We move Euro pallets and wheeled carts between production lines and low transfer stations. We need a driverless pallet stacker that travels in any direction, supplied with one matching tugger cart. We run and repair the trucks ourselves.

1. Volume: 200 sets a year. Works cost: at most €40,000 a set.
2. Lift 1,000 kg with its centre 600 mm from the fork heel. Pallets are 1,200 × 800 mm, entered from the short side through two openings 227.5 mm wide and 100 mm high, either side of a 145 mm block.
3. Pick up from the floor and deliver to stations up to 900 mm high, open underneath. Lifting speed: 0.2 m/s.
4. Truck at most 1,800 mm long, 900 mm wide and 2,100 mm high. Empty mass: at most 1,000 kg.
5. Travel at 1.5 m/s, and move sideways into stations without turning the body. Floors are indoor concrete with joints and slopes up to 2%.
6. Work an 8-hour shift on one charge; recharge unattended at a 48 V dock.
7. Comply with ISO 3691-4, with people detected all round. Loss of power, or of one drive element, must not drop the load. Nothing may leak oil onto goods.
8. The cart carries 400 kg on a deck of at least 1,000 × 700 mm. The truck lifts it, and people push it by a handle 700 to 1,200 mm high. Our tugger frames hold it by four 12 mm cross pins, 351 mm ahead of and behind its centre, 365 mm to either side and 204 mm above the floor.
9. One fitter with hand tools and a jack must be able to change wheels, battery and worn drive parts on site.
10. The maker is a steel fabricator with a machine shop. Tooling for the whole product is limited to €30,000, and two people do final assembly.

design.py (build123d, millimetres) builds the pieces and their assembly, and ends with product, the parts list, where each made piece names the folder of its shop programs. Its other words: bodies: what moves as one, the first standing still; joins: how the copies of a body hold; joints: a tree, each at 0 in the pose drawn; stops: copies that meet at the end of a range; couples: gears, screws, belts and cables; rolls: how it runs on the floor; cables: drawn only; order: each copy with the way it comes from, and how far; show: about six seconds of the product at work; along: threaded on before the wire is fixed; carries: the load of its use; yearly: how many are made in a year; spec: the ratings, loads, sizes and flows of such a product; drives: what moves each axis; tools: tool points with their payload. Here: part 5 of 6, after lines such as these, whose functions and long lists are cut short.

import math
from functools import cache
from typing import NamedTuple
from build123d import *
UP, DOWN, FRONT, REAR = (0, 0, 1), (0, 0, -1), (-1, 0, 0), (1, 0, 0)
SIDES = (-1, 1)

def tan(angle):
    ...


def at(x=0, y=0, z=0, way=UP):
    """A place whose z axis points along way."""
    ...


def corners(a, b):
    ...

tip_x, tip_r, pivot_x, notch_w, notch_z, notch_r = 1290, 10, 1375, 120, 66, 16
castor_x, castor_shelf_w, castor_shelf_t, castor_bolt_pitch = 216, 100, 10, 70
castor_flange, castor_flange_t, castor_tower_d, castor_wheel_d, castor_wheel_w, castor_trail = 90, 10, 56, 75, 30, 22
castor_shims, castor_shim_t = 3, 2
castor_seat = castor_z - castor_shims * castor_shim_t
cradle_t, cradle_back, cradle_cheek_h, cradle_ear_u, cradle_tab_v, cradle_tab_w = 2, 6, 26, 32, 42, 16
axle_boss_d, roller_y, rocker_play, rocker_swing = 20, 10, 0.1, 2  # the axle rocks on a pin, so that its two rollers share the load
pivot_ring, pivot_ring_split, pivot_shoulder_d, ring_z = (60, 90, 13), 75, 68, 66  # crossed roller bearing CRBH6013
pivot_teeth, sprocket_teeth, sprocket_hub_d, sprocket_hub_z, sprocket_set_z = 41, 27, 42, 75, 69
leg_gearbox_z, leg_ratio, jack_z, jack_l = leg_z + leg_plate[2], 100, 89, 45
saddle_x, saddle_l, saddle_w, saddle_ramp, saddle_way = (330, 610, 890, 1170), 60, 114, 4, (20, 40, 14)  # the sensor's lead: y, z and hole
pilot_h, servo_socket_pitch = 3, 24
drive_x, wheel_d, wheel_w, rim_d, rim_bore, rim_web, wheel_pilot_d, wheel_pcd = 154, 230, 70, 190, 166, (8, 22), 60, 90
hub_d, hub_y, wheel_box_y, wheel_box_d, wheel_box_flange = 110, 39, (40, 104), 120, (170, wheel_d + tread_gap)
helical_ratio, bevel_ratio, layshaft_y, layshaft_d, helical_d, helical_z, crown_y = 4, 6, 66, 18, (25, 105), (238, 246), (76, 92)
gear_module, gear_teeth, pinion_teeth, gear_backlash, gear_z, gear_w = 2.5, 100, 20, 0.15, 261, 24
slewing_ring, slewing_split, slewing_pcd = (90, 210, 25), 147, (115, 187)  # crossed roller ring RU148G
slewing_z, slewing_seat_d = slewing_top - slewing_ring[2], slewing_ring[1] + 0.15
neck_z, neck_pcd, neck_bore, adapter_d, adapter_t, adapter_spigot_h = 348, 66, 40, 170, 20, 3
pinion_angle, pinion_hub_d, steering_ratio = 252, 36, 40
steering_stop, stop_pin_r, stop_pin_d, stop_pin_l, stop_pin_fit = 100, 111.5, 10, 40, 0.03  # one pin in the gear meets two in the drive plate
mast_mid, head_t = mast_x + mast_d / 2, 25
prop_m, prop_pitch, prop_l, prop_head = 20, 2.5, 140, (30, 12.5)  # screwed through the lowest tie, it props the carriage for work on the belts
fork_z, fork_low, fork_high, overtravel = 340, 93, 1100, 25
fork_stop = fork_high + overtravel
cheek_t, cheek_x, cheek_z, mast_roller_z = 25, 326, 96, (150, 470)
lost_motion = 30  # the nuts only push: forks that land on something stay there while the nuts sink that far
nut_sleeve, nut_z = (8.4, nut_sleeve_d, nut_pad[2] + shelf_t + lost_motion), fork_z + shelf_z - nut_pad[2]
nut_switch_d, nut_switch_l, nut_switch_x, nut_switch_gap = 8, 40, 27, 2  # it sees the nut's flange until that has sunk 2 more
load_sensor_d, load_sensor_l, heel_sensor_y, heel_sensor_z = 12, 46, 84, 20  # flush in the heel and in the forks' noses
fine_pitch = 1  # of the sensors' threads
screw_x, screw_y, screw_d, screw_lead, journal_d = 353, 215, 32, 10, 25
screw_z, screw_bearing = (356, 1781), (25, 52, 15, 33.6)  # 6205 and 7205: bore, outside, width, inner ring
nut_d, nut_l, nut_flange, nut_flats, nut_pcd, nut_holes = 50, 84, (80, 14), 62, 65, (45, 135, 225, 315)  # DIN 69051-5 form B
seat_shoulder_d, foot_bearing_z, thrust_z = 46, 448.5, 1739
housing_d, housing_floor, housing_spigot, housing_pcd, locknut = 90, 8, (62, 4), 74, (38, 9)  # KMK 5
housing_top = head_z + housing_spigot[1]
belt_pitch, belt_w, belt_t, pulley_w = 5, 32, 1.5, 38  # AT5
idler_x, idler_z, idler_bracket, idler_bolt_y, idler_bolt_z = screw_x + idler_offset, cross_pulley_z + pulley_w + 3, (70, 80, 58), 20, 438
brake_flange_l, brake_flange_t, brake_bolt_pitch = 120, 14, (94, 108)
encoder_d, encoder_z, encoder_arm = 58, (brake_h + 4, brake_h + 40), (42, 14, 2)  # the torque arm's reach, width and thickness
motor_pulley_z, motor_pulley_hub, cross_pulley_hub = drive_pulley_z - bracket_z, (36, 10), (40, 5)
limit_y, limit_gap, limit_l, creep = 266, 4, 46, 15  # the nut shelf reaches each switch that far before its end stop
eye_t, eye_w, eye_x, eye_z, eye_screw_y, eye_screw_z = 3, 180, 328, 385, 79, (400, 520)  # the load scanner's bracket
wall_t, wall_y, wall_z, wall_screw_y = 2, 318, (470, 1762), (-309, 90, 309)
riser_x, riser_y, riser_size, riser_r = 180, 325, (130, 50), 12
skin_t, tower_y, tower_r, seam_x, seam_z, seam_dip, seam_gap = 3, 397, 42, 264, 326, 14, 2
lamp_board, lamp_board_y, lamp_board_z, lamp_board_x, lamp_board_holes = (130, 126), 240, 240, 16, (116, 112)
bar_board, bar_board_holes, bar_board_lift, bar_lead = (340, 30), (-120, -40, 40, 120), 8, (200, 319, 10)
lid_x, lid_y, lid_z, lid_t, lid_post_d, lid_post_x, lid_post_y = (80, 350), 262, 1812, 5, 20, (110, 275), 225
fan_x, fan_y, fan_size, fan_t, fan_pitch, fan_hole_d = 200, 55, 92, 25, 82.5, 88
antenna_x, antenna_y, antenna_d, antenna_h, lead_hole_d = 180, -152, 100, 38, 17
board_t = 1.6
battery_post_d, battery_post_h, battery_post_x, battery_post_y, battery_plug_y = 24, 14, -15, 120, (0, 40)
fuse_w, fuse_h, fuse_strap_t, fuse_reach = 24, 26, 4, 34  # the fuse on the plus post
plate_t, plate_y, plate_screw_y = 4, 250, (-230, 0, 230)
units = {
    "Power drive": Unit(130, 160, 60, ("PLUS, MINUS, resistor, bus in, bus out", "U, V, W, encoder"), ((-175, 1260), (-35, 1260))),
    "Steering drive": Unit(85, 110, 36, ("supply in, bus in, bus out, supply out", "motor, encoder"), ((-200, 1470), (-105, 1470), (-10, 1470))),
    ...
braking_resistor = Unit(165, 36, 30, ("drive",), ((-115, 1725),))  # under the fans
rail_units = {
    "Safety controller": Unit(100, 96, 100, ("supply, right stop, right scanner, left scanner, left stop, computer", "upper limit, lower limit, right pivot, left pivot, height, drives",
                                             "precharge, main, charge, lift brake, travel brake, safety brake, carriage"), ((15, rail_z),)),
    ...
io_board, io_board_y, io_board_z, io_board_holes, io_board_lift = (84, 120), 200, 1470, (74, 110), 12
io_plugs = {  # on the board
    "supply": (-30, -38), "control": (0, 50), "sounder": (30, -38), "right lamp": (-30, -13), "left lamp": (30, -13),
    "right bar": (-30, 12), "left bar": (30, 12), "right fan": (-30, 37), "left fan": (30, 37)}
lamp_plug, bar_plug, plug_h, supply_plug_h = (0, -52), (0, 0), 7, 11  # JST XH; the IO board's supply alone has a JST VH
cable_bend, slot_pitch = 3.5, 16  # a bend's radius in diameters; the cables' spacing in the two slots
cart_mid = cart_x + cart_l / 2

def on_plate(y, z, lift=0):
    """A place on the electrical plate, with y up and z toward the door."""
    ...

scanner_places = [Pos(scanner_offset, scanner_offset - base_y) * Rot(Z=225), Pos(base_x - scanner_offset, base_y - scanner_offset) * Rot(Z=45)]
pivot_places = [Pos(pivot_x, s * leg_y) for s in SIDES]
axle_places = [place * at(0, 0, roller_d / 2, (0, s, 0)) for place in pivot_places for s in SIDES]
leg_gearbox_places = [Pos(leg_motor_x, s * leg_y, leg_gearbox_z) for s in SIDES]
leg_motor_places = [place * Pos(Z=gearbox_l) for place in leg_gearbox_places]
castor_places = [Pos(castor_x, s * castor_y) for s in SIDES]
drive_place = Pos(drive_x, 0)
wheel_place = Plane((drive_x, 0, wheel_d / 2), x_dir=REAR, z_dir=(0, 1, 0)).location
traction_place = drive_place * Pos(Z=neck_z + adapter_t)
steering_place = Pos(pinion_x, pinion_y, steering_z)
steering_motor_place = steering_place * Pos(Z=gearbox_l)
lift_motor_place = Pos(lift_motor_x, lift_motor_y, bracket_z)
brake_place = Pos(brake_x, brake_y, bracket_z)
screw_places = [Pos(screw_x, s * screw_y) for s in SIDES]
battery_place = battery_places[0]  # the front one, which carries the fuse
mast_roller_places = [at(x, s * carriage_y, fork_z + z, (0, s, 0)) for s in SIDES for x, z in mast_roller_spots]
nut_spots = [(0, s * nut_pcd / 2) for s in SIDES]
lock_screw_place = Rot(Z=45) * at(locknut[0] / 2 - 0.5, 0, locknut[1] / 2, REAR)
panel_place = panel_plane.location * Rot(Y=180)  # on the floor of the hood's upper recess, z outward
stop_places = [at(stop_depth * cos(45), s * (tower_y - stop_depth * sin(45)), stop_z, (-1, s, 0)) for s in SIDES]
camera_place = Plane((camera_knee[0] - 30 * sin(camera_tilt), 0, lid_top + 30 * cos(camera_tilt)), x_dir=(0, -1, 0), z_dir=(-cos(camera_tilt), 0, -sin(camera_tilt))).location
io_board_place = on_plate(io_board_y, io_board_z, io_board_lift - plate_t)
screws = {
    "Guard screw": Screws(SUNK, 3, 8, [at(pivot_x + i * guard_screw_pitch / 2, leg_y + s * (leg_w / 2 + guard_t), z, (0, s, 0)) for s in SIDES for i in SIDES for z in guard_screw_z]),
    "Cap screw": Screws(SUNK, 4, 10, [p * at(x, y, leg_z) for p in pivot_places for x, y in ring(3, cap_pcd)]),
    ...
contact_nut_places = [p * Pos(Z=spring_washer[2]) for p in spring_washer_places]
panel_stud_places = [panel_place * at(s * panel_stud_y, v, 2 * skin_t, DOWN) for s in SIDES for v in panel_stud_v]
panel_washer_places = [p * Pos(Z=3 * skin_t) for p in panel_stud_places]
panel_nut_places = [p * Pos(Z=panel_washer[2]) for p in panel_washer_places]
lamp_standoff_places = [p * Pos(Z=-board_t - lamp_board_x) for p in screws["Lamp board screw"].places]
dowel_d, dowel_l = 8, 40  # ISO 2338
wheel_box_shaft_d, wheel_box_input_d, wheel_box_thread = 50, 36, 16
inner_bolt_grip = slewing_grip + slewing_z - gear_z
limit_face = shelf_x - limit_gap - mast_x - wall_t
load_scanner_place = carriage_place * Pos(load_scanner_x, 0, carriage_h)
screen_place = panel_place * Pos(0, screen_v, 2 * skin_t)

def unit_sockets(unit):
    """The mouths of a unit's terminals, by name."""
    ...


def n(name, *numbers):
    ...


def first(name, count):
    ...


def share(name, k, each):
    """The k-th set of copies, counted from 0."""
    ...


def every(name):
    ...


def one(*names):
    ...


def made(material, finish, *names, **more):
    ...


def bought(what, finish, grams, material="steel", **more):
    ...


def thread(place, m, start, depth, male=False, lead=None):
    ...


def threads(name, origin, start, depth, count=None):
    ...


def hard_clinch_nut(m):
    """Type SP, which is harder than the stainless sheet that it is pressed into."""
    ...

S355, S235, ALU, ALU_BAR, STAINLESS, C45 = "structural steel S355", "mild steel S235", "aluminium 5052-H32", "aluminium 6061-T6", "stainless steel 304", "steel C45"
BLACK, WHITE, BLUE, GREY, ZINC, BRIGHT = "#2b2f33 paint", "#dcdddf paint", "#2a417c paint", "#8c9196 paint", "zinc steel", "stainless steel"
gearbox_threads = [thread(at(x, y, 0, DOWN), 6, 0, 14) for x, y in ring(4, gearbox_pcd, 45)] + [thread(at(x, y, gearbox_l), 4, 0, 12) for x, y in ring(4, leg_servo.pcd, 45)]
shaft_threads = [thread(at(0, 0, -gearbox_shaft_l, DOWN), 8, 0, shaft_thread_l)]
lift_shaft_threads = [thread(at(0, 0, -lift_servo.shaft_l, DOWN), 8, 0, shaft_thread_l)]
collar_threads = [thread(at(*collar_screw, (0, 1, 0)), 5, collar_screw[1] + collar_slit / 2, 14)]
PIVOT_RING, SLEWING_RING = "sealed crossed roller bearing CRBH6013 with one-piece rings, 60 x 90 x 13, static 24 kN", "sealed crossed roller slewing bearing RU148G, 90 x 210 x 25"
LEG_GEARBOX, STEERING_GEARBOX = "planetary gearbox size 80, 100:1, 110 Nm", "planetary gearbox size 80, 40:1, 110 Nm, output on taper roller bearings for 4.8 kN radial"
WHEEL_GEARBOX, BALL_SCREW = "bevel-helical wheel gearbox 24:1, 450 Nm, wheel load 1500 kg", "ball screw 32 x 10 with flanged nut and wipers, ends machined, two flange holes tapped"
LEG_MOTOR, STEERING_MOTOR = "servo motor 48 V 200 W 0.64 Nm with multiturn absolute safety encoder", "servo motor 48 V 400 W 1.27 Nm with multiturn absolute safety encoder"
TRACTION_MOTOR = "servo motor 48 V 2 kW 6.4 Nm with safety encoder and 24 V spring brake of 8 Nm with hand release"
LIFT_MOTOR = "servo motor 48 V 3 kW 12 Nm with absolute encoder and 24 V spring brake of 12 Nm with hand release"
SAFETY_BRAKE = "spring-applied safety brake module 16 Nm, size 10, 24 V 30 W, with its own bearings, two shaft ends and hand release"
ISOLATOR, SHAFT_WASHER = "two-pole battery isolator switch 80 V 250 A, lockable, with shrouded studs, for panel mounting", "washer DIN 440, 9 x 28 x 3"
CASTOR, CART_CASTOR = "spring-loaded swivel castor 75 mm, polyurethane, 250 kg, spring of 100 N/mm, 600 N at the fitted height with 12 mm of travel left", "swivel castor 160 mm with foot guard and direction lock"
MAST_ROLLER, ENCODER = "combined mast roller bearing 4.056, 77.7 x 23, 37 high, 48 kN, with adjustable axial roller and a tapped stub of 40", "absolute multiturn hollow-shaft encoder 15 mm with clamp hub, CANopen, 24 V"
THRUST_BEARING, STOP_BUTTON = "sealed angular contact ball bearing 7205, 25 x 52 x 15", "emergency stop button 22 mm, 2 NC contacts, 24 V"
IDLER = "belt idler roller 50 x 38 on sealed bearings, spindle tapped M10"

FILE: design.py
LOAD_SCANNER, SCREEN, FAN = "2D laser scanner 4 W, power over Ethernet", "panel touchscreen, 24 V 10 W", "fan 92 x 25, 24 V 2 W"

# Screws are bought with a dry patch that jams in the thread and does no harm to plastics. The plain ones go into plastic, or have a lock nut or a spring washer.
LOCK_PATCH = " with polyamide locking patch DIN 267-28"
plain_screws = ("Saddle screw", "Insulator screw", "Fan screw", "Contact screw", "Lift motor bolt", "Cart castor bolt")

pieces = {
    **made(S235, BLACK, "Bumper", "Floor plate", "Corner plate", "Scanner seat", "Castor shelf", "Ledge", "Cleat", "Mast tie"),
    **made(S355, BLACK, "Bulkhead", "Leg inner side", "Leg outer side", "Leg top", "Leg bottom", "Open leg tip", "Guarded leg tip", "Mast channel", "Mast lug",
           "Fork top", "Left fork side", "Right fork side", "Fork nose", "Nut shelf"),
    **made(S355, BLACK, "Carriage plate", "Heel gusset", "Heel rib", "Cheek"),  # they bear 150 MPa at the rated load, 260 in the welds' ends, which are dressed
    **made(S235, GREY, "Side post", "Rear post", "Door post", "Frame rib", "Battery shelf", "Roof rib"),
    **made(S355, ZINC, "Drive plate", "Head plate", "Foot block"),
    **made(S235, ZINC, "Leg motor plate", "Lift motor bracket", "Brake bracket", "Idler bracket"),
    **made(C45, ZINC, "Roller spacer", "Axle washer", "Bright leg cap", "Wheel rim", "Thrust housing", "Stop post", "Pulley spacer", "End washer", "Clamp ring"),
    "Dark leg cap": {"folder": "dark_leg_cap", "material": C45, "finish": "blackened steel"},
    **made("alloy steel 42CrMo4", "blackened steel", "Pivot", "Axle", "Steering gear", "Pinion"),
    **made(ALU_BAR, "aluminium", "Motor adapter", "Lid post", "Gearbox cup"),
    **made(STAINLESS, BRIGHT, "Wheel guard", "Scanner cradle", "Levelling foot", "Rear wall", "Wall niche", "Wall rib", "Wall hatch", "Belt guard", "Eye bracket", "Energy chain guide"),
    **made(ALU, "aluminium", "Left strip", "Right strip"),
    **made(ALU, WHITE, "Skirt", "Roof"),
    **made(ALU, "#f2f3f4 paint", "Screen panel"),
    **made(ALU, BLUE, "Door", "Left side wall", "Right side wall"),
    **made(ALU, "black paint", "Lid", "Camera bracket"),
    **made("ABS", "#dcdddf plastic", "Hood"),
    **made("acrylic", "white plastic", "Left lens", "Right lens"),
    **made("PC", "#2f27e0 plastic", "Light bar"),
    **made("PC", "#f4f03c plastic", "Bar cap"),
    **made("rubber EPDM", "black rubber", "Fork pad"),
    **made("rubber NBR", "black rubber", "Nut pad"),
    **made("foam", "black rubber", "Panel gasket"),
    **made("acetal (POM)", "black plastic", "Chain saddle"),
    **made("phenolic laminate", "black plastic", "Insulator"),
    **made("copper", "silver", "Charging contact"),
    **made("galvanised steel DX51D", ZINC, "Electrical plate", "Castor shim"),
    **made("FR4", "green plastic", "IO board", "Lamp board", "Bar board"),
    **made(S235, "#e9ebec paint", "Cart side", "Cart end", "Cart beam", "Cart rail", "Cart seat", "Cart latch", "Handle upright", "Handle bar", "Grip lug"),
    **made(S235, "black paint", "Grip"),
    **made("plywood", "#5e443c paint", "Cart deck"),
    "Cart castor plate": bought(CART_CASTOR, "#e9ebec paint", 600),
    "Cart castor nut": {"bought": "ISO7040 M10"},
    "Cart castor fork": bought(CART_CASTOR, "#e9ebec paint", 1400),
    "Cart pedal": bought(CART_CASTOR, ZINC, 130),
    "Handle cap": bought("ribbed end plug for square tube 30 x 30 x 2", "#6d7278 plastic", 12, "plastic"),
    "Cart wheel": bought(CART_CASTOR, "white plastic", 500, "PA6"),
    "Cart tread": bought(CART_CASTOR, "#8a5a36 plastic", 250, "polyurethane"),
    "Pivot outer ring": bought(PIVOT_RING, "steel", 170),
    "Pivot inner ring": bought(PIVOT_RING, "steel", 160),
    "Pivot sensor": bought("two-channel Hall gear tooth sensor 24 V with lead", "black plastic", 30, "plastic"),
    "Shaft washer": bought(SHAFT_WASHER, ZINC, 13),
    "Leg roller": bought("heavy-duty load roller 60 x 30, polyurethane of 75 Shore D on a steel core, 340 kg rolling, 510 kg static", "#c9cbcd plastic", 260, "polyurethane on steel"),
    "Rocker pin": bought("hardened oversize dowel pin 8 u6 x 40", "steel", 16),
    "Roller bearing inner": {"bought": "BEARING 6002"},
    "Roller bearing outer": {"bought": "BEARING 6002"},
    "Leg gearbox": bought(LEG_GEARBOX, "#3a3d40 paint", 2200, threads=gearbox_threads),
    "Leg gearbox output": bought(LEG_GEARBOX, "steel", 550, threads=shaft_threads),
    "Leg gearbox input": bought(LEG_GEARBOX, "steel", 200, threads=collar_threads),
    "Leg motor": bought(LEG_MOTOR, "black paint", 800),
    "Leg rotor": bought(LEG_MOTOR, "steel", 300),
    "Sprocket": bought("sprocket 05B, 27 teeth, hardened, bore 20 with keyway", "blackened steel", 235, threads=[thread(at(0, sprocket_hub_d / 2, sprocket_set_z, (0, 1, 0)), 6, 0, 8.2)]),
    "Chain": bought("roller chain 05B-1, 330 links, pre-stretched and self-lubricating", "blackened steel", 480),
    "Leg plate washer": {"bought": "ISO7089 M8"},
    "Castor housing": bought(CASTOR, ZINC, 900, threads=[thread(at(x, y, castor_seat), 8, 0, castor_flange_t) for x, y in corners(castor_bolt_pitch, castor_bolt_pitch)]),
    "Castor fork": bought(CASTOR, ZINC, 580),
    "Castor wheel": bought(CASTOR, "#c9cbcd plastic", 400, "polyurethane on steel"),
    "Safety scanner": bought("safety laser scanner, 275 degrees, 24 V 4 W, with Ethernet for its scans", "#b4b7ba paint", 670, "aluminium", threads=threads("Scanner screw", scanner_places[0], cradle_t, 11, 4)),
    "Foot nut": hard_clinch_nut(5),
    "Levelling nut": {"bought": "ISO4032 M5"},
    "Contact sleeve": bought("copper spacer 6.4 x 10 x 16", "copper", 7, "copper"),
    "Contact cushion": bought("silicone rubber washer 10 x 18 x 5", "black rubber", 1, "silicone"),
    "Contact washer": bought("copper washer 6.4 x 18 x 1.6", "copper", 3, "copper"),
    "Cable lug": bought("tubular cable lug 16 mm2 for M6, tinned", "silver", 9, "copper"),
    "Contact spring washer": {"bought": "DIN137 M6"},
    "Contact nut": {"bought": "ISO4032 M6"},
    "Slewing outer ring": bought(SLEWING_RING, "steel", 3000),
    "Slewing inner ring": bought(SLEWING_RING, "steel", 1900),
    "Wheel gearbox": bought(WHEEL_GEARBOX, "#4a5560 paint", 16000, "cast iron", threads=threads("Inner ring bolt", drive_place, inner_bolt_grip, wheel_box_thread) + threads("Adapter screw", drive_place, adapter_t - pilot_h - 1, 18)),
    "Wheel gearbox input": bought(WHEEL_GEARBOX, "steel", 900),
    "Wheel gearbox layshaft": bought(WHEEL_GEARBOX, "steel", 720),
    "Wheel gearbox output": bought(WHEEL_GEARBOX, "steel", 3200, threads=threads("Wheel bolt", wheel_place, rim_web[1] - rim_web[0], hub_y - rim_web[1])),
    "Tyre": bought("press-on tyre 230 x 70, polyurethane on a steel band", "#a8642c plastic", 2200, "polyurethane on steel"),
    "Traction motor": bought(TRACTION_MOTOR, "black paint", 9500),
    "Traction rotor": bought(TRACTION_MOTOR, "steel", 3500),
    "Steering gearbox": bought(STEERING_GEARBOX, "#3a3d40 paint", 1900, threads=gearbox_threads),
    "Steering gearbox output": bought(STEERING_GEARBOX, "steel", 550, threads=shaft_threads),
    "Steering gearbox input": bought(STEERING_GEARBOX, "steel", 200, threads=collar_threads),
    "Steering motor": bought(STEERING_MOTOR, "black paint", 1100),
    "Steering rotor": bought(STEERING_MOTOR, "steel", 400),
    "Stop pin": bought("hardened oversize dowel pin 10 u6 x 40", "steel", 25),
    "Dowel": {"bought": f"ISO2338 {dowel_d}x{dowel_l}"},
    "Thrust bearing outer": bought(THRUST_BEARING, "steel", 90),
    "Thrust bearing inner": bought(THRUST_BEARING, "steel", 45),
    "Lock nut": bought("lock nut KMK 5, M25 x 1.5, with locking insert", "blackened steel", 35, threads=[thread(at(0, 0, locknut[1]), journal_d, 0, locknut[1], lead=1.5), thread(lock_screw_place, 5, 0, 6)]),
    "Buffer": bought("rubber buffer 30 x 25 with M8 stud", "black rubber", 35, "rubber", threads=[thread(at(0, 0, 15), 8, 0, 15, True)]),
    "Foot bearing outer": {"bought": "BEARING 6205"},
    "Foot bearing inner": {"bought": "BEARING 6205"},
    "Ball screw": bought(BALL_SCREW, "steel", 7800, threads=[thread(at(0, 0, screw_z[1]), journal_d, 0, screw_z[1] - housing_top + 1, True, 1.5), thread(at(0, 0, screw_z[0], DOWN), 10, 0, 22)]),
    "Ball nut": bought(BALL_SCREW, "steel", 950, threads=[thread(at(x, y), 8, 0, nut_flange[1]) for x, y in nut_spots]),
    "Nut sleeve": bought("steel spacer 8.4 x 12 x 60", ZINC, 27),
    "Nut washer": bought(SHAFT_WASHER, ZINC, 13),
    "Safety brake": bought(SAFETY_BRAKE, "blackened steel", 6500, threads=threads("Encoder screw", brake_place, encoder_arm[2], 12)),
    "Brake rotor": bought(SAFETY_BRAKE, "steel", 900, threads=lift_shaft_threads),
    "Prop bolt": {"bought": f"ISO4017 M{prop_m}x{prop_l}"},
    "Energy chain end": bought("end bracket with strain relief for an energy chain 12 x 23, radius 38", "black plastic", 10, "plastic"),
    "Key": bought("parallel key DIN 6885 A 8 x 7 x 28", "steel", 12),
    "Cross pulley": bought("timing belt pulley AT5, 36 teeth, bore 25 with keyway", "aluminium", 220, "aluminium"),
    "Screw pulley": bought("timing belt pulley AT5, 48 teeth, flanged, bore 25 with keyway", "aluminium", 400, "aluminium"),
    "Motor pulley": bought("timing belt pulley AT5, 24 teeth, bore 22 with keyway and set screw", "steel", 250, threads=[thread(at(motor_pulley_hub[0] / 2, 0, pulley_w + motor_pulley_hub[1] / 2, REAR), 5, 0, 7)]),
    "Cross belt": bought("timing belt 32 AT5 / 1050 with high-flex cords", "black rubber", 120, "polyurethane", flexible=True),
    "Lift belt": bought("timing belt 32 AT5 / 545, high-capacity grade: 26 N a tooth and cm at 2400 rpm", "black rubber", 60, "polyurethane", flexible=True),
    "Brake belt": bought("timing belt 32 AT5 / 480, high-capacity grade", "black rubber", 55, "polyurethane", flexible=True),
    "Idler spindle": bought(IDLER, "steel", 110, threads=[thread(at(), 10, 0, 18)]),
    "Idler roller": bought(IDLER, "aluminium", 190, "aluminium"),
    "Idler washer": {"bought": "ISO7089 M10"},
    "Height encoder": bought(ENCODER, "#2d5f9a paint", 250, "aluminium"),
    "Height encoder hub": bought(ENCODER, "steel", 100),
    "Lift motor": bought(LIFT_MOTOR, "black paint", 11500),
    "Lift rotor": bought(LIFT_MOTOR, "steel", 4000, threads=lift_shaft_threads),
    "Lift motor washer": {"bought": "ISO7089 M8"},
    "Lift motor nut": {"bought": "ISO7040 M8"},
    "Brake washer": {"bought": "ISO7089 M8"},
    "Hatch nut": hard_clinch_nut(4),
    "Limit switch": bought("inductive proximity switch M12, range 8 mm, 24 V", "nickel", 40, "brass", threads=[thread(at(0, 0, limit_face), 12, 0, limit_l, True, 1)]),
    "Limit switch nut": bought("thin nut M12 x 1", "nickel", 4, "brass", threads=[thread(at(0, 0, 4), 12, 0, 4, lead=1)]),
    "Load sensor": bought("photoelectric sensor M12 with background suppression, range set from 20 to 300 mm, 24 V, with lead", "black plastic", 25, "brass",
                          threads=[thread(at(), load_sensor_d, 0, load_sensor_l, True, fine_pitch)]),
    "Load sensor nut": bought("thin nut M12 x 1", "nickel", 4, "brass", threads=[thread(at(0, 0, 4), load_sensor_d, 0, 4, lead=fine_pitch)]),
    "Lead sleeve": bought("PVC cable sleeve 3 x 4, 1.4 m long", "black plastic", 10, "PVC"),

    "Lift-off switch": bought("inductive proximity switch M8, range 4 mm, 24 V, with lead", "nickel", 15, "brass", threads=[thread(at(), nut_switch_d, 0, nut_switch_l, True, fine_pitch)]),
    "Lift-off switch nut": {"bought": "ISO4035 M8x1"},
    "Sensor box": bought("passive distributor for six sensors, 24 V", "black plastic", 110, "plastic"),
    "Roller stub": bought(MAST_ROLLER, "steel", 680, threads=[thread(at(0, 0, 0.5 - cheek_t, DOWN), 10, 0, 20)]),
    "Mast roller": bought(MAST_ROLLER, "steel", 480),
    "Load scanner": bought(LOAD_SCANNER, "#f2e51c plastic", 300, "plastic", threads=threads("Load scanner screw", load_scanner_place, eye_t, 12)),
    "Load scanner hood": bought(LOAD_SCANNER, "#3c3028 plastic", 30, "plastic"),
    "Battery": bought("lithium iron phosphate battery 51.2 V 50 Ah for use in parallel, with protection circuit, fuse and thermistors", "#39424c paint", 23000, threads=threads("Fuse screw", battery_place, fuse_strap_t, battery_post_h + 2)),
    "Battery fuse": bought("battery terminal fuse 80 V 150 A on its holder, with cap", "#b03028 plastic", 90, "plastic"),
    "Power drive": bought("servo drive 48 V 100 A, 150 A peak, with safe torque off, braking chopper and CAN", "#34495e paint", 1900, "aluminium"),
    "Steering drive": bought("servo drive 48 V 30 A with safe torque off and CAN", "#34495e paint", 450, "aluminium"),
    "Converter": bought("DC-DC converter 48 V to 24 V, 300 W, with two diode-decoupled inputs", "aluminium", 700, "aluminium"),
    "Computer": bought("fanless industrial computer 24 V 40 W", "#2c2f33 paint", 1400, "aluminium"),
    "Contactor": bought("DC contactor 48 V 200 A, coil 24 V, with mirror contact", "black plastic", 430, "plastic"),
    "Fuse holder": bought("fuse holder 80 V with fuses of 125 A (main), 80 A (dock), 80 A (charge), 10 A (converter), 10 A (wake) and 5 A (precharge)", "#b03028 plastic", 300, "plastic"),
    "Distribution block": bought("two-pole distribution block 80 V 250 A with outlets fused at 40 A (steering) and 5 A (precharge)", "#9aa0a6 plastic", 450, "plastic"),
    "Braking resistor": bought("braking resistor 1.5 ohm 200 W, 2.2 kW for 5 s, with thermal switch", "aluminium", 400, "aluminium"),
    "Isolator": bought(ISOLATOR, "black plastic", 320, "plastic"),
    "Isolator handle": bought(ISOLATOR, "black plastic", 30, "plastic"),
    "Precharge resistor": bought("precharge resistor 47 ohm 25 W with normally open relay, coil 24 V", "#c9a23a paint", 60, "aluminium"),
    "Sounder": bought("sounder 24 V 1 W", "black plastic", 60, "plastic"),
    "Rail": bought("top-hat rail 35 x 7.5, EN 60715", ZINC, 95),
    "Safety controller": bought("safety controller 24 V 8 W with speed monitor, timed outputs, three two-pole brake outputs and rail clip", "#f2e51c plastic", 550, "plastic"),
    "Network switch": bought("Ethernet switch 24 V 20 W, seven ports, with power over Ethernet and rail clip", "#5d6670 plastic", 300, "plastic"),
    "Wireless client": bought("wireless client 24 V 5 W with rail clip", "#5d6670 plastic", 300, "plastic"),
    "Terminal block": bought("fused terminal block 24 V with rail clip", "#9aa0a6 plastic", 150, "plastic"),
    "Board standoff": {"bought": f"STANDOFF M3x{io_board_lift}"},
    "Lamp standoff": {"bought": f"STANDOFF M3x{lamp_board_x}"},
    "Bar standoff": {"bought": f"STANDOFF M3x{bar_board_lift}"},
    "Fan": bought(FAN, "black plastic", 70, "plastic", threads=[thread(at(x, y), 4, 0, fan_t) for x, y in corners(fan_pitch, fan_pitch)]),
    "Fan impeller": bought(FAN, "black plastic", 35, "plastic"),
    "Panel stud": {"bought": "STUD M4x16"},
    "Panel spacer": bought("flanged spacer sleeve 4.3 x 6 x 3, flange 9 x 3", "nickel", 1.6, "brass"),
    "Panel washer": bought("large washer ISO 7093, 4.3 x 12 x 1", ZINC, 0.8),
    "Rib trim": bought("rubber edge trim for plate of 5", "black rubber", 20, "rubber"),
    "Shelf trim": bought("rubber edge trim for plate of 10", "black rubber", 25, "rubber"),
    "Panel nut": {"bought": "ISO10511 M4"},
    "Screen": bought(SCREEN, "#55595e paint", 800, "aluminium", threads=threads("Screen screw", screen_place, skin_t, 6.5)),
    "Screen glass": bought(SCREEN, "#0d242b plastic", 100, "glass"),
    "Stop button": bought(STOP_BUTTON, "#c9cbcd plastic", 55, "plastic", threads=[thread(at(), 22, 0, 16, True, 1)]),
    "Stop button head": bought(STOP_BUTTON, "#a3201a plastic", 15, "plastic"),
    "Stop button nut": bought("ring nut M22 x 1", "black plastic", 3, "plastic", threads=[thread(at(0, 0, 7), 22, 0, 7, lead=1)]),
    "Camera": bought("3D camera 8 W, power over Ethernet", "#456d88 paint", 450, "aluminium", threads=threads("Camera screw", camera_place, skin_t, 8)),
    "Antenna": bought("wireless puck antenna", "#45474a plastic", 220, "plastic", threads=[thread(at(), 16, 0, 16, True, 1.5)]),
    **{f"{name} grommet": bought(f"rubber grommet for a hole of {hole} in sheet of {t}", "black rubber", 2, "rubber")
       for name, hole, t in (("Bar", bar_lead[2], skin_t), ("Roof", lead_hole_d, skin_t), ("Lid", lead_hole_d, lid_t), ("Wall", lead_hole_d, wall_t), ("Plate", lead_hole_d, plate_t))},
    "Antenna nut": bought("thin nut M16 x 1.5", "nickel", 8, "brass", threads=[thread(at(0, 0, 5), 16, 0, 5, lead=1.5)]),
    **{name: {"bought": f"{kind.standard} M{kind.m}x{kind.length}" + LOCK_PATCH * (name not in plain_screws)} for name, kind in screws.items()},
}
screw_finishes = {
    "Door screw": BLUE, "Side wall screw": BLUE, "Skirt screw": WHITE, "Strip screw": BRIGHT, "Guard screw": BRIGHT, "Wall screw": BRIGHT, "Hatch screw": BRIGHT, "Belt guard screw": BRIGHT,
    "Lid screw": "blackened steel", "Insulator screw": "blackened steel"}
for name, finish in screw_finishes.items():
    pieces[name]["finish"] = finish

legs = ("left", "right")
cart_frame = first("Cart side", 2) + first("Cart end", 2) + first("Cart beam", 3) + first("Cart rail", 4) + first("Cart seat", 4) + first("Cart latch", 4) + first("Handle upright", 2) + first("Grip lug", 2) + one("Handle bar", "Grip")
bodies = {
    "chassis": one("Bulkhead"),
    "carriage": one("Carriage plate", "Eye bracket", "Load scanner", "Load scanner hood", "Sensor box") + every("Roller screw") + every("Eye bracket screw") + every("Load scanner screw") + every("Sensor box screw")
    + [c for name in ("Fork top", "Left fork side", "Right fork side", "Fork nose", "Heel gusset", "Heel rib", "Cheek", "Nut shelf", "Nut pad", "Lift-off switch", "Lift-off switch nut", "Lead sleeve") for c in first(name, 2)]
    + [c for name in ("Roller stub", "End washer", "Load sensor", "Load sensor nut") for c in first(name, 4)] + n("Energy chain end", 2) + n("Energy chain screw", 3, 4),
    **{f"mast roller {k}": n("Mast roller", k) for k in (1, 2, 3, 4)},
    **{f"{leg} nut": n("Ball nut", k + 1) + share("Nut sleeve", k, 2) + share("Nut washer", k, 2) + share("Nut bolt", k, 2) for k, leg in enumerate(legs)},
    **{f"{leg} screw": n("Ball screw", k + 1) + n("Foot bearing inner", k + 1) + share("Thrust bearing inner", k, 2) + n("Lock nut", k + 1) + share("Key", k, 2) + n("Pulley spacer", k + 1)
       + n("Lock nut screw", k + 1) + n("Screw pulley", k + 1) + n("Cross pulley", k + 1) + n("End washer", k + 5) + n("Pulley screw", k + 1) for k, leg in enumerate(legs)},
    "lift rotor": one("Lift rotor", "Motor pulley", "Motor pulley screw") + n("Shaft washer", 3) + n("Shaft screw", 3),
    "brake rotor": one("Brake rotor", "Height encoder hub") + n("Motor pulley", 2) + n("Motor pulley screw", 2) + n("Shaft washer", 4) + n("Shaft screw", 4),
    "idler": one("Idler roller"),
    "drive head": one("Wheel gearbox", "Steering gear", "Slewing inner ring", "Motor adapter", "Traction motor") + every("Inner ring bolt") + every("Adapter screw") + every("Traction motor bolt") + n("Stop pin", 3),
    "drive wheel": one("Wheel gearbox output", "Wheel rim", "Tyre") + every("Wheel bolt"),
    "traction rotor": one("Traction rotor", "Wheel gearbox input"),
    "layshaft": one("Wheel gearbox layshaft"),
    "pinion": one("Pinion", "Steering gearbox output", "Pinion screw") + n("Shaft washer", 5),
    "steering rotor": one("Steering rotor", "Steering gearbox input") + n("Collar screw", 3),
    "cart": cart_frame + one("Cart deck") + every("Cart deck screw") + every("Cart castor bolt") + first("Cart castor nut", 16) + first("Cart pedal", 2) + first("Handle cap", 2)
    + [c for name in ("Cart castor plate", "Cart castor fork", "Cart wheel", "Cart tread") for c in first(name, 4)],
}
for k, leg in enumerate(legs):
    bodies[f"{leg} pivot"] = n("Pivot", k + 1) + n("Pivot inner ring", k + 1) + one(("Dark leg cap", "Bright leg cap")[k]) + share("Cap screw", k, 3) + n("Rocker pin", k + 1)
    bodies[f"{leg} rocker"] = n("Axle", k + 1) + share("Roller bearing inner", k, 4) + share("Roller spacer", k, 2) + share("Axle washer", k, 2) + share("Axle screw", k, 2)
    bodies[f"{leg} sprocket"] = n("Sprocket", k + 1) + n("Leg gearbox output", k + 1) + n("Sprocket screw", k + 1) + n("Shaft washer", k + 1) + n("Shaft screw", k + 1)
    bodies[f"{leg} rotor"] = n("Leg rotor", k + 1) + n("Leg gearbox input", k + 1) + n("Collar screw", k + 1)
    bodies[f"{leg} castor"] = n("Castor fork", k + 1)
    bodies[f"{leg} castor wheel"] = n("Castor wheel", k + 1)
    for j in (2 * k, 2 * k + 1):
        bodies[f"leg roller {j + 1}"] = n("Leg roller", j + 1) + share("Roller bearing outer", j, 2)


def joined(how, *pairs):
    """Each copy on the left of a pair with each on its right."""
    return [[a, b, how] for some, others in pairs for a in some for b in others]


# The welds are MAG fillet welds, bevelled to full depth at the roots of forks, gussets and legs; niche and chain guide are spot
# welded and the rib stitched to the rear wall.
joins = joined(
    "weld", (one("Floor plate"), first("Leg inner side", 2)), (one("Bulkhead"), first("Leg inner side", 2) + first("Leg outer side", 2) + first("Leg top", 2) + one("Bumper", "Floor plate")),
    (one("Bumper"), first("Leg outer side", 2) + first("Leg inner side", 2) + first("Corner plate", 4) + first("Castor shelf", 2) + one("Floor plate")),
    (n("Scanner seat", 1), n("Corner plate", 1)), (n("Scanner seat", 2), n("Corner plate", 4)),
    (first("Mast tie", 3), first("Mast channel", 2)), (one("Rear wall"), one("Wall niche", "Wall rib", "Energy chain guide")),
    (one("Carriage plate"), first("Fork top", 2) + first("Left fork side", 2) + first("Right fork side", 2) + first("Heel gusset", 2) + first("Heel rib", 2) + first("Cheek", 2) + first("Nut shelf", 2)),
    (first("Side post", 2) + first("Rear post", 2), first("Frame rib", 2) + one("Battery shelf", "Roof rib")), (first("Door post", 2), first("Frame rib", 2) + one("Battery shelf")),
    (first("Cart side", 2), first("Cart end", 2) + first("Cart beam", 3)), (n("Cart end", 1), n("Cart seat", 1, 2)), (n("Cart end", 2), n("Cart seat", 3, 4) + first("Handle upright", 2)),
    (n("Cart side", 1), n("Cart seat", 1, 3)), (n("Cart side", 2), n("Cart seat", 2, 4)), (n("Cart beam", 2), first("Cart rail", 4)),
    (n("Cart beam", 1), n("Cart latch", 1, 2) + n("Cart rail", 1, 2)), (n("Cart beam", 3), n("Cart latch", 3, 4) + n("Cart rail", 3, 4)),
    (one("Handle bar"), first("Handle upright", 2) + first("Grip lug", 2)), (one("Grip"), first("Grip lug", 2)))
joins += joined("press", (one("Tyre"), one("Wheel rim")), (one("Screen panel"), first("Panel stud", 6)), (one("Skirt"), first("Lamp standoff", 8)),
                (one("Roof"), first("Bar standoff", 8)), (one("Electrical plate"), first("Board standoff", 4)), (one("Bulkhead"), n("Dowel", 3, 4, 7, 8, 9, 10)), (one("Rear wall"), first("Hatch nut", 6)),
                (one("Drive plate"), n("Stop pin", 1, 2)), (one("Steering gear"), n("Stop pin", 3)), (one("Handle bar"), first("Handle cap", 2)))
joins += joined("clamp", (one("Steering rotor"), one("Steering gearbox input")), (one("Brake rotor"), one("Height encoder hub")), (one("Rail"), one(*rail_units)))
joins += joined("glue", (one("Skirt"), one("Left lens", "Right lens")), (one("Screen"), one("Screen glass")))
leg_tips = one("Open leg tip", "Guarded leg tip")
for k in (1, 2):
    sides = n("Leg inner side", k) + n("Leg outer side", k)
    joins += joined("weld", (sides, n("Leg top", k) + n("Leg bottom", k)), ([leg_tips[k - 1]], sides + n("Leg top", k)), (n("Leg outer side", k), n("Ledge", k) + n("Castor shelf", k)),
                    (n("Mast channel", k), n("Mast lug", k) + share("Cleat", k - 1, 3)), (n("Fork top", k), n("Left fork side", k) + n("Right fork side", k) + n("Fork nose", k)),
                    (n("Cheek", k), n("Nut shelf", k) + n("Heel gusset", k)))
    # The bearings' rings get retaining compound as well
    joins += joined("press", ([leg_tips[k - 1]], n("Pivot outer ring", k)), (n("Pivot", k), n("Pivot inner ring", k) + n("Rocker pin", k)), (n("Ledge", k), n("Dowel", k)), (n("Mast channel", k), n("Dowel", k + 4)),
                    (n("Levelling foot", k), share("Foot nut", k - 1, 2)), (n("Ball screw", k), n("Foot bearing inner", k) + share("Key", k - 1, 2)))
    joins += joined("clamp", (n("Leg rotor", k), n("Leg gearbox input", k)))
    joins += joined("glue", (n("Lead sleeve", k), n(("Left fork side", "Right fork side")[k - 1], k) + n("Heel rib", k)), (n("Fork pad", k), n("Leg top", k)), (n("Nut pad", k), n("Nut shelf", k)), (n("Light bar", k), share("Bar cap", k - 1, 2)))
for k in range(4):
    joins += joined("press", (n("Leg roller", k + 1), share("Roller bearing outer", k, 2)))


def hinge(name, on, place, axis=UP, moves=None, **more):
    return {"name": name, "type": "hinge", "on": on, "moves": moves or name, "at": list(place.position), "axis": list(axis), **more}


ACROSS, steering_range = (0, 1, 0), [-95, 95]
joints = [
    {"name": "lift", "type": "slide", "on": "chassis", "moves": "carriage", "at": [mast_mid, 0, fork_z], "axis": UP, "range": [fork_low - fork_z, fork_stop - fork_z]},
    hinge("steering", "chassis", drive_place * Pos(Z=slewing_z + slewing_ring[2] / 2), moves="drive head", range=[-steering_stop, steering_stop]),
    hinge("traction", "drive head", wheel_place, ACROSS, "drive wheel"),
    hinge("traction rotor", "drive head", traction_place),
    hinge("layshaft", "drive head", drive_place * Pos(0, layshaft_y, helical_z[0])),
    hinge("pinion", "chassis", steering_place),
    hinge("steering rotor", "chassis", steering_motor_place),
    hinge("lift rotor", "chassis", lift_motor_place),
    hinge("brake rotor", "chassis", brake_place),
    hinge("idler", "chassis", Pos(idler_x, 0, idler_z)),
    *[hinge(f"mast roller {k + 1}", "carriage", place, ACROSS) for k, place in enumerate(mast_roller_places)],
    {"name": "cart", "type": "slide", "on": "carriage", "moves": "cart", "at": [cart_mid, 0, fork_z], "axis": UP, "range": [0, 200], "loose": True},
]
couples = [
    {"follows": "layshaft", "drive": "traction", "ratio": bevel_ratio, "between": one("Wheel gearbox layshaft", "Wheel gearbox output"), "unit": True},
    {"follows": "traction rotor", "drive": "layshaft", "ratio": -helical_ratio, "between": one("Wheel gearbox input", "Wheel gearbox layshaft"), "unit": True},
    {"follows": "pinion", "drive": "steering", "ratio": -gear_teeth / pinion_teeth, "between": one("Pinion", "Steering gear")},
    {"follows": "steering rotor", "drive": "pinion", "ratio": steering_ratio, "between": one("Steering gearbox input", "Steering gearbox output"), "unit": True},
    {"follows": "right screw", "drive": "lift", "ratio": -360 / screw_lead, "between": n("Ball screw", 2) + n("Ball nut", 2), "unit": True},
    {"follows": "left screw", "drive": "lift", "ratio": -360 / screw_lead, "between": n("Ball screw", 1) + n("Ball nut", 1), "unit": True},
    {"follows": "left screw", "drive": "right screw", "between": n("Cross pulley", 1, 2), "belt": "Cross belt-1"},
    {"follows": "idler", "drive": "right screw", "between": one("Idler roller") + n("Cross pulley", 2), "belt": "Cross belt-1", "crossed": True},
    {"follows": "lift rotor", "drive": "right screw", "between": one("Motor pulley") + n("Screw pulley", 2), "belt": "Lift belt-1"},
    {"follows": "brake rotor", "drive": "left screw", "between": n("Motor pulley", 2) + one("Screw pulley"), "belt": "Brake belt-1"},
    # The moment of forks and load presses each mast roller onto its flange: 11 kN at the rated load.
    *[{"follows": f"mast roller {k + 1}", "drive": "lift", "friction": True, "between": n("Mast roller", k + 1) + n("Mast channel", k // 2 + 1)} for k in range(4)],
]
for k, leg in enumerate(legs):
    joints += [
        hinge(f"{leg} steering", "chassis", pivot_places[k] * Pos(Z=ring_z + pivot_ring[2] / 2), moves=f"{leg} pivot", range=steering_range),
        hinge(f"{leg} sprocket", "chassis", leg_gearbox_places[k]),
        hinge(f"{leg} rotor", "chassis", leg_motor_places[k]),
        hinge(f"{leg} screw", "chassis", screw_places[k] * Pos(Z=thrust_z)),
        {"name": f"{leg} nut", "type": "slide", "on": "carriage", "moves": f"{leg} nut", "at": [screw_x, SIDES[k] * screw_y, nut_z], "axis": UP, "range": [-lost_motion, 0],
         "holds_by": n("Ball nut", k + 1) + n("Ball screw", k + 1)},
        hinge(f"{leg} castor", "chassis", castor_places[k] * Pos(Z=castor_seat)),
        hinge(f"{leg} castor wheel", f"{leg} castor", castor_places[k] * Pos(castor_trail, 0, castor_wheel_d / 2), ACROSS),
        hinge(f"{leg} rocker", f"{leg} pivot", axle_places[2 * k], REAR, range=[-rocker_swing, rocker_swing], holds_by="load"),
        *[hinge(f"leg roller {j + 1}", f"{leg} rocker", axle_places[j], ACROSS) for j in (2 * k, 2 * k + 1)],
    ]
    couples += [
        {"follows": f"{leg} sprocket", "drive": f"{leg} steering", "between": n("Sprocket", k + 1) + n("Pivot", k + 1), "belt": f"Chain-{k + 1}"},
        {"follows": f"{leg} rotor", "drive": f"{leg} sprocket", "ratio": leg_ratio, "between": n("Leg gearbox input", k + 1) + n("Leg gearbox output", k + 1), "unit": True},
    ]

# Ratings at the joints: the motor's torque times the ratio, less the losses of the gearing; speeds at 3000 rpm, the lift's
# at 2400. The drives' current is limited to what the legs' chains and the lift's belt bear, and the traction's to 250 Nm, at which
# the empty truck stays on its legs; its spring brake gives 190 Nm. Sideways only the leg wheels' grip takes the yaw, so there the
# safety controller allows 0.3 m/s and a ramp of 0.3 m/s2, for its own stops too: that asks a friction of 0.3, empty or loaded, and stops
# the truck in 150. Joints in the floor are crossed rolling, and a start from one is made lengthwise.
drives = [
    {"joint": "traction", "by": one("Traction motor", "Traction rotor"), "rated": 145, "peak": 250, "speed": 750, "brake": True},
    {"joint": "steering", "by": one("Steering motor", "Steering rotor"), "rated": 220, "peak": 500, "speed": 90},
    *[{"joint": f"{leg} steering", "by": n("Leg motor", k + 1) + n("Leg rotor", k + 1), "rated": 45, "peak": 80, "speed": 118} for k, leg in enumerate(legs)],
    {"joint": "lift", "by": one("Lift motor", "Lift rotor"), "rated": 13000, "peak": 19000, "speed": 200, "brake": True},
]


# ---------------------------------------------------------------- order of assembly
def put(copies, way=None, travel=0):
    return [{"put": copies, **({"from": list(way), "travel": travel} if way else {})}]


def put_each(copies, way, travel):
    return [step for copy in copies for step in put([copy], way, travel)]


def threaded(copies):
    return [{"put": copies, "in_place": "threaded"}]


def group(name, steps, way, travel):
    return [{"group": name, "steps": steps}, *put(["@" + name], way, travel)]


def put_by(copies, *moves):
    return [{"put": copies, "path": [list(move) for move in moves if any(move)]}]


def outward(place):
    return tuple(round(v, 4) + 0 for v in place.z_axis.direction)


def along_axes(name, places, travel, copies=None, sense=1):
    """Each copy comes along its own axis; those that point the same way share a step."""
    ways = {}
    for copy, place in zip(first(name, len(places)), places):
        if copies is None or copy in copies:
            ways.setdefault(tuple(sense * v for v in outward(place)), []).append(copy)
    return [step for way, some in ways.items() for step in put(some, way, travel)]


def screw_in(name, copies=None):
    return along_axes(name, screws[name].places, screws[name].length + 2, copies)


def pair(name):
    return first(name, 2)


def unit_parts(k, *names):
    return [f"{name}-{k}" for name in names]


def leg_steps(k):
    s = SIDES[k - 1]
    return (put(n("Leg inner side", k)) + put(n("Leg top", k), UP, 20) + put(n("Leg bottom", k), DOWN, 20) + put(n("Leg outer side", k), (0, s, 0), 20) + put([leg_tips[k - 1]], REAR, 20))


def shaft_end_steps(k):
    return put(n("Shaft washer", k), DOWN, 10) + screw_in("Shaft screw", n("Shaft screw", k))


def leg_inside_steps(k):
    """The saddles go in at the tip and slide along the leg's floor."""
    return ([step for copy, x in zip(share("Chain saddle", k, len(saddle_x)), saddle_x) for step in put_by([copy], (pivot_x - saddle_l / 2 - x, 0, 0), (0, 0, -70))]
            + screw_in("Saddle screw", share("Saddle screw", k, len(saddle_x))) + put(unit_parts(k + 1, "Pivot outer ring", "Pivot inner ring"), DOWN, 70) + put(n("Clamp ring", k + 1), DOWN, 70)
            + screw_in("Clamp screw", share("Clamp screw", k, 6)) + put(n("Pivot sensor", k + 1), DOWN, 70) + screw_in("Sensor screw", share("Sensor screw", k, 2)))


def pivot_steps(k):
    """The rollers go on the axle first; it then rises into the clevis and is pinned."""
    steps = put(n("Axle", k + 1))
    for j in (2 * k, 2 * k + 1):
        way, (a, b) = outward(axle_places[j]), (2 * j + 1, 2 * j + 2)
        roller = (put(n("Leg roller", j + 1)) + put(unit_parts(a, "Roller bearing outer", "Roller bearing inner"), tuple(-v for v in way), 15) + put(n("Roller spacer", j + 1), way, 35)
                  + put(unit_parts(b, "Roller bearing outer", "Roller bearing inner"), way, 15))
        steps += group(f"leg roller {j + 1}", roller, way, 45) + put(n("Axle washer", j + 1), way, 10) + screw_in("Axle screw", n("Axle screw", j + 1))
    return put(n("Pivot", k + 1)) + group(f"{legs[k]} rocker", steps, DOWN, 45) + put(n("Rocker pin", k + 1), REAR, 55)


def small_pulley_steps(k):
    return put(n("Motor pulley", k), DOWN, 55) + screw_in("Motor pulley screw", n("Motor pulley screw", k)) + shaft_end_steps(k + 2)


def leg_drive_steps(k):
    return (put(unit_parts(k + 1, "Leg gearbox", "Leg gearbox output", "Leg gearbox input")) + put(n("Leg motor plate", k + 1), DOWN, 45) + screw_in("Leg gearbox screw", share("Leg gearbox screw", k, 4))
            + put(n("Sprocket", k + 1), DOWN, 25) + screw_in("Sprocket screw", n("Sprocket screw", k + 1)) + shaft_end_steps(k + 1)
            + put(unit_parts(k + 1, "Leg motor", "Leg rotor"), UP, 40) + screw_in("Servo screw", share("Servo screw", k, 4)) + put(n("Collar screw", k + 1), ACROSS, 50))


def scanner_steps(k):
    way = outward(scanner_places[k] * at(way=REAR))
    cradle = put(n("Scanner cradle", k + 1)) + put(n("Safety scanner", k + 1), UP, 35) + screw_in("Scanner screw", share("Scanner screw", k, 4))
    return group(f"levelling foot {k + 1}", put(n("Levelling foot", k + 1)) + put(share("Foot nut", k, 2), DOWN, 10), UP, 60) + group(f"scanner {k + 1}", cradle, way, 200)


chassis = (
    put(one("Floor plate")) + group("left leg", leg_steps(1), (0, -1, 0), 30) + group("right leg", leg_steps(2), ACROSS, 30) + put(one("Bulkhead"), UP, 540) + put(one("Bumper"), DOWN, 130)
    + put(first("Corner plate", 4), DOWN, 70) + put(pair("Scanner seat"), UP, 60) + put(pair("Castor shelf"), DOWN, 130) + put(pair("Ledge"), FRONT, 200)
    + put(n("Dowel", 1, 2), UP, 25) + put(n("Dowel", 3, 4, 7, 8, 9, 10), REAR, 25) + put(pair("Fork pad"), UP, 10))
contacts = (
    put(one("Insulator")) + put(first("Contact sleeve", 4), REAR, 15) + put(pair("Charging contact"), FRONT, 10) + screw_in("Contact screw") + put(first("Contact cushion", 4), REAR, 20) + put(first("Contact washer", 4), REAR, 15)
    + put(pair("Cable lug"), REAR, 15) + put(first("Contact spring washer", 4), REAR, 15) + along_axes("Contact nut", contact_nut_places, 15))
running_gear = [step for k in (0, 1) for step in (
    leg_inside_steps(k) + group(f"{legs[k]} pivot", pivot_steps(k), DOWN, 80)
    + [{"group": f"{legs[k]} steering drive", "steps": leg_drive_steps(k)}] + put_by([f"@{legs[k]} steering drive"], (0, 0, 95), (-300, 0, 0))
    + group(f"{legs[k]} castor", put(unit_parts(k + 1, "Castor housing", "Castor fork", "Castor wheel")) + put_each(share("Castor shim", k, castor_shims), UP, 35), DOWN, 200) + scanner_steps(k))]
running_gear += (
    put(one("Dark leg cap", "Bright leg cap"), UP, 10) + screw_in("Cap screw") + threaded(pair("Chain")) + screw_in("Jack screw") + put(first("Leg plate washer", 8), UP, 460) + put(every("Leg plate bolt"), UP, 460) + screw_in("Castor bolt")
    + put(n("Wheel guard", 1), (0, -1, 0), 10) + put(n("Wheel guard", 2), ACROSS, 10) + screw_in("Guard screw") + screw_in("Seat screw")
    + [step for k in (0, 1) for step in put(share("Levelling nut", k, 2), outward(scanner_places[k] * at(way=REAR)), 20)] + screw_in("Levelling screw")
    + group("charging contacts", contacts, REAR, 20) + screw_in("Insulator screw"))
steering_gearbox = (
    put(one("Gearbox cup")) + put(one("Steering gearbox", "Steering gearbox output", "Steering gearbox input"), UP, 90) + screw_in("Steering gearbox screw")
    + put(one("Pinion"), DOWN, 45) + put(n("Shaft washer", 5), DOWN, 10) + screw_in("Pinion screw"))
drive_plate = (
    put(one("Drive plate")) + put(n("Stop pin", 1, 2), DOWN, 25) + put(one("Slewing outer ring", "Slewing inner ring"), DOWN, 10) + screw_in("Outer ring bolt")
    + group("steering gearbox", steering_gearbox, UP, 95) + screw_in("Cup screw")
    + put(one("Steering motor", "Steering rotor"), UP, 40) + screw_in("Servo screw", share("Servo screw", 2, 4)) + put(n("Collar screw", 3), ACROSS, 50))
drive_unit = (
    put(one("Wheel gearbox", "Wheel gearbox input", "Wheel gearbox layshaft", "Wheel gearbox output")) + group("drive wheel", put(one("Wheel rim")) + put(one("Tyre"), (0, -1, 0), 75), (0, -1, 0), 80) + screw_in("Wheel bolt")
    + put(one("Steering gear"), UP, 95) + put(n("Stop pin", 3), UP, 25) + group("drive plate", drive_plate, UP, 100) + put(every("Inner ring bolt"), UP, 90)
    + put(one("Motor adapter"), UP, 10) + screw_in("Adapter screw") + put(one("Traction motor", "Traction rotor"), UP, 60) + screw_in("Traction motor bolt"))
mast = (
    put(n("Mast channel", 1)) + put(first("Mast tie", 3), FRONT, 20) + put(n("Mast channel", 2), REAR, 20) + put(n("Mast lug", 1) + share("Cleat", 0, 3), (0, -1, 0), 40) + put(n("Mast lug", 2) + share("Cleat", 1, 3), ACROSS, 40)
    + put(n("Dowel", 5, 6), UP, 20))
rear_wall = (
    put(one("Rear wall")) + put(one("Wall niche"), FRONT, 20) + put(one("Wall rib"), REAR, 20) + put(one("Energy chain guide"), REAR, 20) + put(first("Hatch nut", 6), FRONT, 10)
    + put(one("Wall grommet"), REAR, 10) + put(n("Energy chain end", 1), REAR, 20) + screw_in("Energy chain screw", n("Energy chain screw", 1, 2))
    + put(one("Wall hatch"), REAR, 20) + screw_in("Hatch screw") + put(pair("Limit switch"), REAR, 40) + put(n("Limit switch nut", 1, 3), REAR, 20) + put(n("Limit switch nut", 2, 4), FRONT, 40))
lift_drive = []
for k in (1, 2):
    lift_drive += group(f"ball screw {k}", put(unit_parts(k, "Ball screw", "Ball nut")) + put(unit_parts(k, "Foot bearing outer", "Foot bearing inner"), DOWN, 115) + put(n("Foot block", k), DOWN, 115), REAR, 125)
safety_brake = put(one("Safety brake", "Brake rotor")) + small_pulley_steps(2) + put(one("Height encoder", "Height encoder hub"), UP, 55) + screw_in("Encoder screw")
lift_drive += (
    screw_in("Block bolt") + put(pair("Pulley spacer"), DOWN, 100) + put(first("Key", 4), ACROSS, 12) + put(pair("Screw pulley"), DOWN, 90)
    + put(pair("Cross pulley"), DOWN, 50) + put(n("End washer", 5, 6), DOWN, 10) + screw_in("Pulley screw") + put(one("Lift motor bracket"), UP, 100) + screw_in("Bracket bolt")
    + group("lift motor", put(one("Lift motor", "Lift rotor")) + small_pulley_steps(1), UP, 110) + threaded(one("Cross belt", "Lift belt")) + screw_in("Lift motor bolt")
    + put(first("Lift motor washer", 4), DOWN, 15) + put(first("Lift motor nut", 4), DOWN, 15)
    + put(one("Brake bracket"), UP, 100) + screw_in("Brake bracket bolt") + group("safety brake", safety_brake, UP, 170) + threaded(one("Brake belt"))
    + [step for k, (_, y) in enumerate(corners(*brake_bolt_pitch)) for step in put_by(n("Brake washer", k + 1), (0, 0, 5), (0, math.copysign(4, y), 0), (0, 0, 150))]
    + screw_in("Brake bolt") + put(one("Idler bracket"), REAR, 125) + screw_in("Idler bracket bolt")
    + put(one("Idler spindle", "Idler roller"), REAR, 90) + put(one("Idler washer"), UP, 10) + screw_in("Idler bolt") + put(one("Belt guard"), REAR, 125) + screw_in("Belt guard screw"))
carriage = put(one("Carriage plate")) + put(pair("Cheek"), FRONT, 20) + put(pair("Nut shelf"), FRONT, 100)
for k in (1, 2):
    carriage += group(f"fork {k}", put(n("Fork top", k)) + put(n("Left fork side", k) + n("Right fork side", k), DOWN, 20) + put(n("Fork nose", k), REAR, 20), REAR, 20)
carriage += put(pair("Heel gusset") + pair("Heel rib"), FRONT, 80) + put(n("Energy chain end", 2), FRONT, 20) + screw_in("Energy chain screw", n("Energy chain screw", 3, 4))
for k, place in enumerate(mast_roller_places):
    carriage += put(unit_parts(k + 1, "Roller stub", "Mast roller"), outward(place), 25) + put(n("End washer", k + 1), outward(screws["Roller screw"].places[k]), 10)
carriage += (
    screw_in("Roller screw") + group("load scanner", put(one("Eye bracket")) + put(one("Load scanner", "Load scanner hood"), UP, 10) + screw_in("Load scanner screw"), FRONT, 100) + screw_in("Eye bracket screw")
    + put(pair("Nut pad"), DOWN, 10) + put(pair("Lift-off switch"), UP, 60) + put(pair("Lift-off switch nut"), UP, 35) + put(first("Load sensor", 4), REAR, 50) + put(first("Load sensor nut", 4), FRONT, 45)
    + put(pair("Lead sleeve"), DOWN, 440) + put(one("Sensor box"), FRONT, 20) + screw_in("Sensor box screw"))
nut_bolts = put(first("Nut sleeve", 4), UP, 65) + put(first("Nut washer", 4), UP, 10) + screw_in("Nut bolt")
# The lock nuts are drawn tight and locked in the open, before the head plate covers them.
thrust_bearings = [step for k in (0, 1) for step in group(f"thrust bearing {k + 1}", put(n("Thrust housing", k + 1)) + [
    step for j in (2 * k + 1, 2 * k + 2) for step in put(unit_parts(j, "Thrust bearing outer", "Thrust bearing inner"), UP, 35)], UP, 60)]
thrust_bearings += put(pair("Lock nut"), UP, 25) + screw_in("Lock nut screw")
head = put(one("Head plate")) + put(pair("Stop post"), DOWN, 10) + screw_in("Stop screw") + put(pair("Buffer"), DOWN, 40)
electrics = (
    put(one("Electrical plate")) + put(first("Board standoff", 4), REAR, 15) + put([c for name, unit in units.items() for c in first(name, len(unit.spots))], FRONT, 10) + screw_in("Unit screw")
    + put(one("Braking resistor", "Plate grommet"), FRONT, 10) + screw_in("Resistor screw")
    + put(one("Rail"), FRONT, 10) + screw_in("Rail screw") + put_each(one(*rail_units), ACROSS, 300) + put(one("IO board"), FRONT, 10) + screw_in("Board screw"))
cover_frame = (
    put(n("Frame rib", 1)) + put(pair("Door post"), UP, 20) + put(one("Battery shelf"), REAR, 40) + put(n("Frame rib", 2), UP, 20) + put(unit_parts(1, "Side post", "Rear post"), (0, -1, 0), 40)
    + put(unit_parts(2, "Side post", "Rear post"), ACROSS, 40) + put(one("Roof rib"), UP, 20) + put(first("Rib trim", 4) + pair("Shelf trim"), UP, 20)
    + put(pair("Fan") + pair("Fan impeller"), DOWN, 10) + screw_in("Fan screw") + put(one("Prop bolt"), UP, prop_l + 5))
skirt = (
    put(one("Skirt")) + along_axes("Lamp standoff", lamp_standoff_places, 20, sense=-1) + put(one("Left lens", "Right lens"), FRONT, 90) + put(pair("Lamp board"), REAR, 10) + screw_in("Lamp board screw"))
panel_way = outward(panel_place)
screen_panel = (
    put(one("Screen panel")) + put(first("Panel stud", 6), panel_way, 20) + put(one("Screen", "Screen glass"), panel_way, 60) + screw_in("Screen screw")
    + along_axes("Panel spacer", panel_stud_places, 20) + put(one("Panel gasket"), tuple(-v for v in panel_way), 60))
hood = (
    put(one("Hood")) + group("screen panel", screen_panel, panel_way, 100) + along_axes("Panel washer", panel_washer_places, 12) + along_axes("Panel nut", panel_nut_places, 12)
    + [step for k, place in enumerate(stop_places) for step in put(unit_parts(k + 1, "Stop button", "Stop button head"), outward(place), 50)] + along_axes("Stop button nut", stop_places, 50, sense=-1))
roof = put(one("Roof")) + put(pair("Bar grommet") + pair("Roof grommet"), UP, 10) + put(first("Bar standoff", 8), DOWN, 12) + put(pair("Bar board"), UP, 10) + screw_in("Bar board screw")
camera = put(one("Camera bracket")) + put(one("Camera"), outward(camera_place), 10) + screw_in("Camera screw")
lid = put(one("Lid")) + put(one("Lid grommet"), UP, 12) + put(one("Antenna"), UP, 20) + put(one("Antenna nut"), DOWN, 20) + group("camera", camera, UP, 30) + screw_in("Camera bracket screw")
cart = (
    put(n("Cart side", 1)) + put(pair("Cart end") + first("Cart beam", 3), UP, 90) + put(n("Cart side", 2), ACROSS, 10) + put(first("Cart rail", 4), UP, 90) + put(first("Cart seat", 4), DOWN, 40) + put(first("Cart latch", 4), DOWN, 70)
    + put(pair("Handle upright"), REAR, 10) + put(one("Handle bar"), UP, 10) + put(pair("Grip lug"), DOWN, 10) + put(one("Grip"), DOWN, 10)
    + put(n("Handle cap", 1), (0, -1, 0), 20) + put(n("Handle cap", 2), ACROSS, 20)
    + [step for k in (1, 2, 3, 4) for step in put(unit_parts(k, "Cart castor plate", "Cart castor fork", "Cart wheel", "Cart tread") + n("Cart pedal", k - 2) * (k > 2), DOWN, 30)] + screw_in("Cart castor bolt")
    + [step for s in SIDES for step in put_by(n("Cart castor nut", *range(1 + (s > 0), 17, 2)), (0, 0, -16), (0, 70 * s, 0))]
    + put(one("Cart deck"), UP, 10) + screw_in("Cart deck screw"))
order = (
    chassis + running_gear + group("drive unit", drive_unit, UP, 560) + screw_in("Deck bolt") + group("mast", mast, REAR, 140) + screw_in("Mast bolt")
    + group("rear wall", rear_wall, REAR, 170) + screw_in("Wall screw") + lift_drive + group("carriage", carriage, UP, 1550) + nut_bolts
    + thrust_bearings + group("head", head, UP, 140) + screw_in("Head screw") + screw_in("Housing screw") + group("electrics", electrics, FRONT, 300) + screw_in("Plate screw")
    + group("cover frame", cover_frame, FRONT, 320) + put(every("Frame bolt"), FRONT, 50) + put_each(n("Battery", 2, 1), FRONT, 300) + screw_in("Battery bolt") + put(one("Battery fuse"), UP, 10) + screw_in("Fuse screw")
    + put(one("Left side wall"), (0, -1, 0), 20) + put(one("Right side wall"), ACROSS, 20) + screw_in("Side wall screw") + group("skirt", skirt, FRONT, 280) + screw_in("Skirt screw")
    + put(one("Left strip", "Right strip"), REAR, 170) + screw_in("Strip screw") + group("hood", hood, FRONT, 280) + screw_in("Hood screw") + put(one("Door"), FRONT, 20) + screw_in("Door screw")
    + group("roof", roof, UP, 10) + [step for k in (0, 1) for step in group(f"light bar {k + 1}", put(n("Light bar", k + 1)) + put(n("Bar cap", 2 * k + 1), FRONT, 12) + put(n("Bar cap", 2 * k + 2), REAR, 12), UP, 20)]
    + screw_in("Bar screw") + put(one("Isolator", "Isolator handle"), UP, 60) + screw_in("Isolator screw") + put(first("Lid post", 4), UP, 10) + group("lid", lid, UP, 50) + screw_in("Lid screw") + group("cart", cart, UP, 230))


# ---------------------------------------------------------------- cables
wired_units = {**units, **rail_units, "Braking resistor": braking_resistor}


def along(place, length=0):
    """The point that far out along a place's axis."""
    return (place * Pos(Z=length)).position


def socket(name, terminal, copy=0):
    """The mouth of a terminal on the electrical plate."""
    unit = wired_units[name]
    return along(on_plate(*unit.spots[copy]) * unit_sockets(unit)[terminal])


def io_plug(name):
    return along(io_board_place * at(*io_plugs[name], board_t + (supply_plug_h if name == "supply" else plug_h)))


def run(d, points, body="chassis"):
    """Points and directions along straight lengths, joined by bends."""
    points = [Vector(p) for p in points]
    ways = [(b - a).normalized() for a, b in zip(points, points[1:])]
    through = [(points[0], ways[0])]
    for corner, a, b in zip(points[1:], ways, ways[1:]):
        reach = cable_bend * d * tan(a.get_angle(b) / 2)
        through += [(corner - a * reach, a), (corner + b * reach, b)]
    return [[body, [round(v, 2) for v in point], [round(v, 4) + 0 for v in way]] for point, way in [*through, (points[-1], ways[-1])]]


def cable(d, colour, *points, before=()):
    return {"d": d, "finish": f"{colour} rubber", "through": [*before, *run(d, points)]}


def into(mouth, lane):
    """The last corner, in a plane in front of the electrical plate, and the terminal."""
    return (lane, mouth.Y, mouth.Z), mouth

def patch(d, colour, start, end, lane, bow=0):
    """From terminal to terminal in the plane x = lane; bow takes its middle that far aside."""
    middle = (start + end) / 2 + Vector(REAR).cross(end - start).normalized() * bow
    return cable(d, colour, *reversed(into(start, lane)), *[(lane, middle.Y, middle.Z)] * (bow != 0), *into(end, lane))


def in_slot(side, column, row, *heights):
    return [(riser_x + slot_pitch * (column - 3.5), side * (riser_y + slot_pitch * (row - 1)), z) for z in heights]


def rising(d, colour, way, slot, mouth, lane, drop=0, before=()):
    """It comes that way to the nearer slot, runs up it in that column and row, and leaves it drop under its terminal."""
    last = Vector(way[-1])
    return cable(d, colour, *way, *in_slot(math.copysign(1, last.Y), *slot, last.Z, mouth.Z - drop), *into(mouth, lane), before=before)
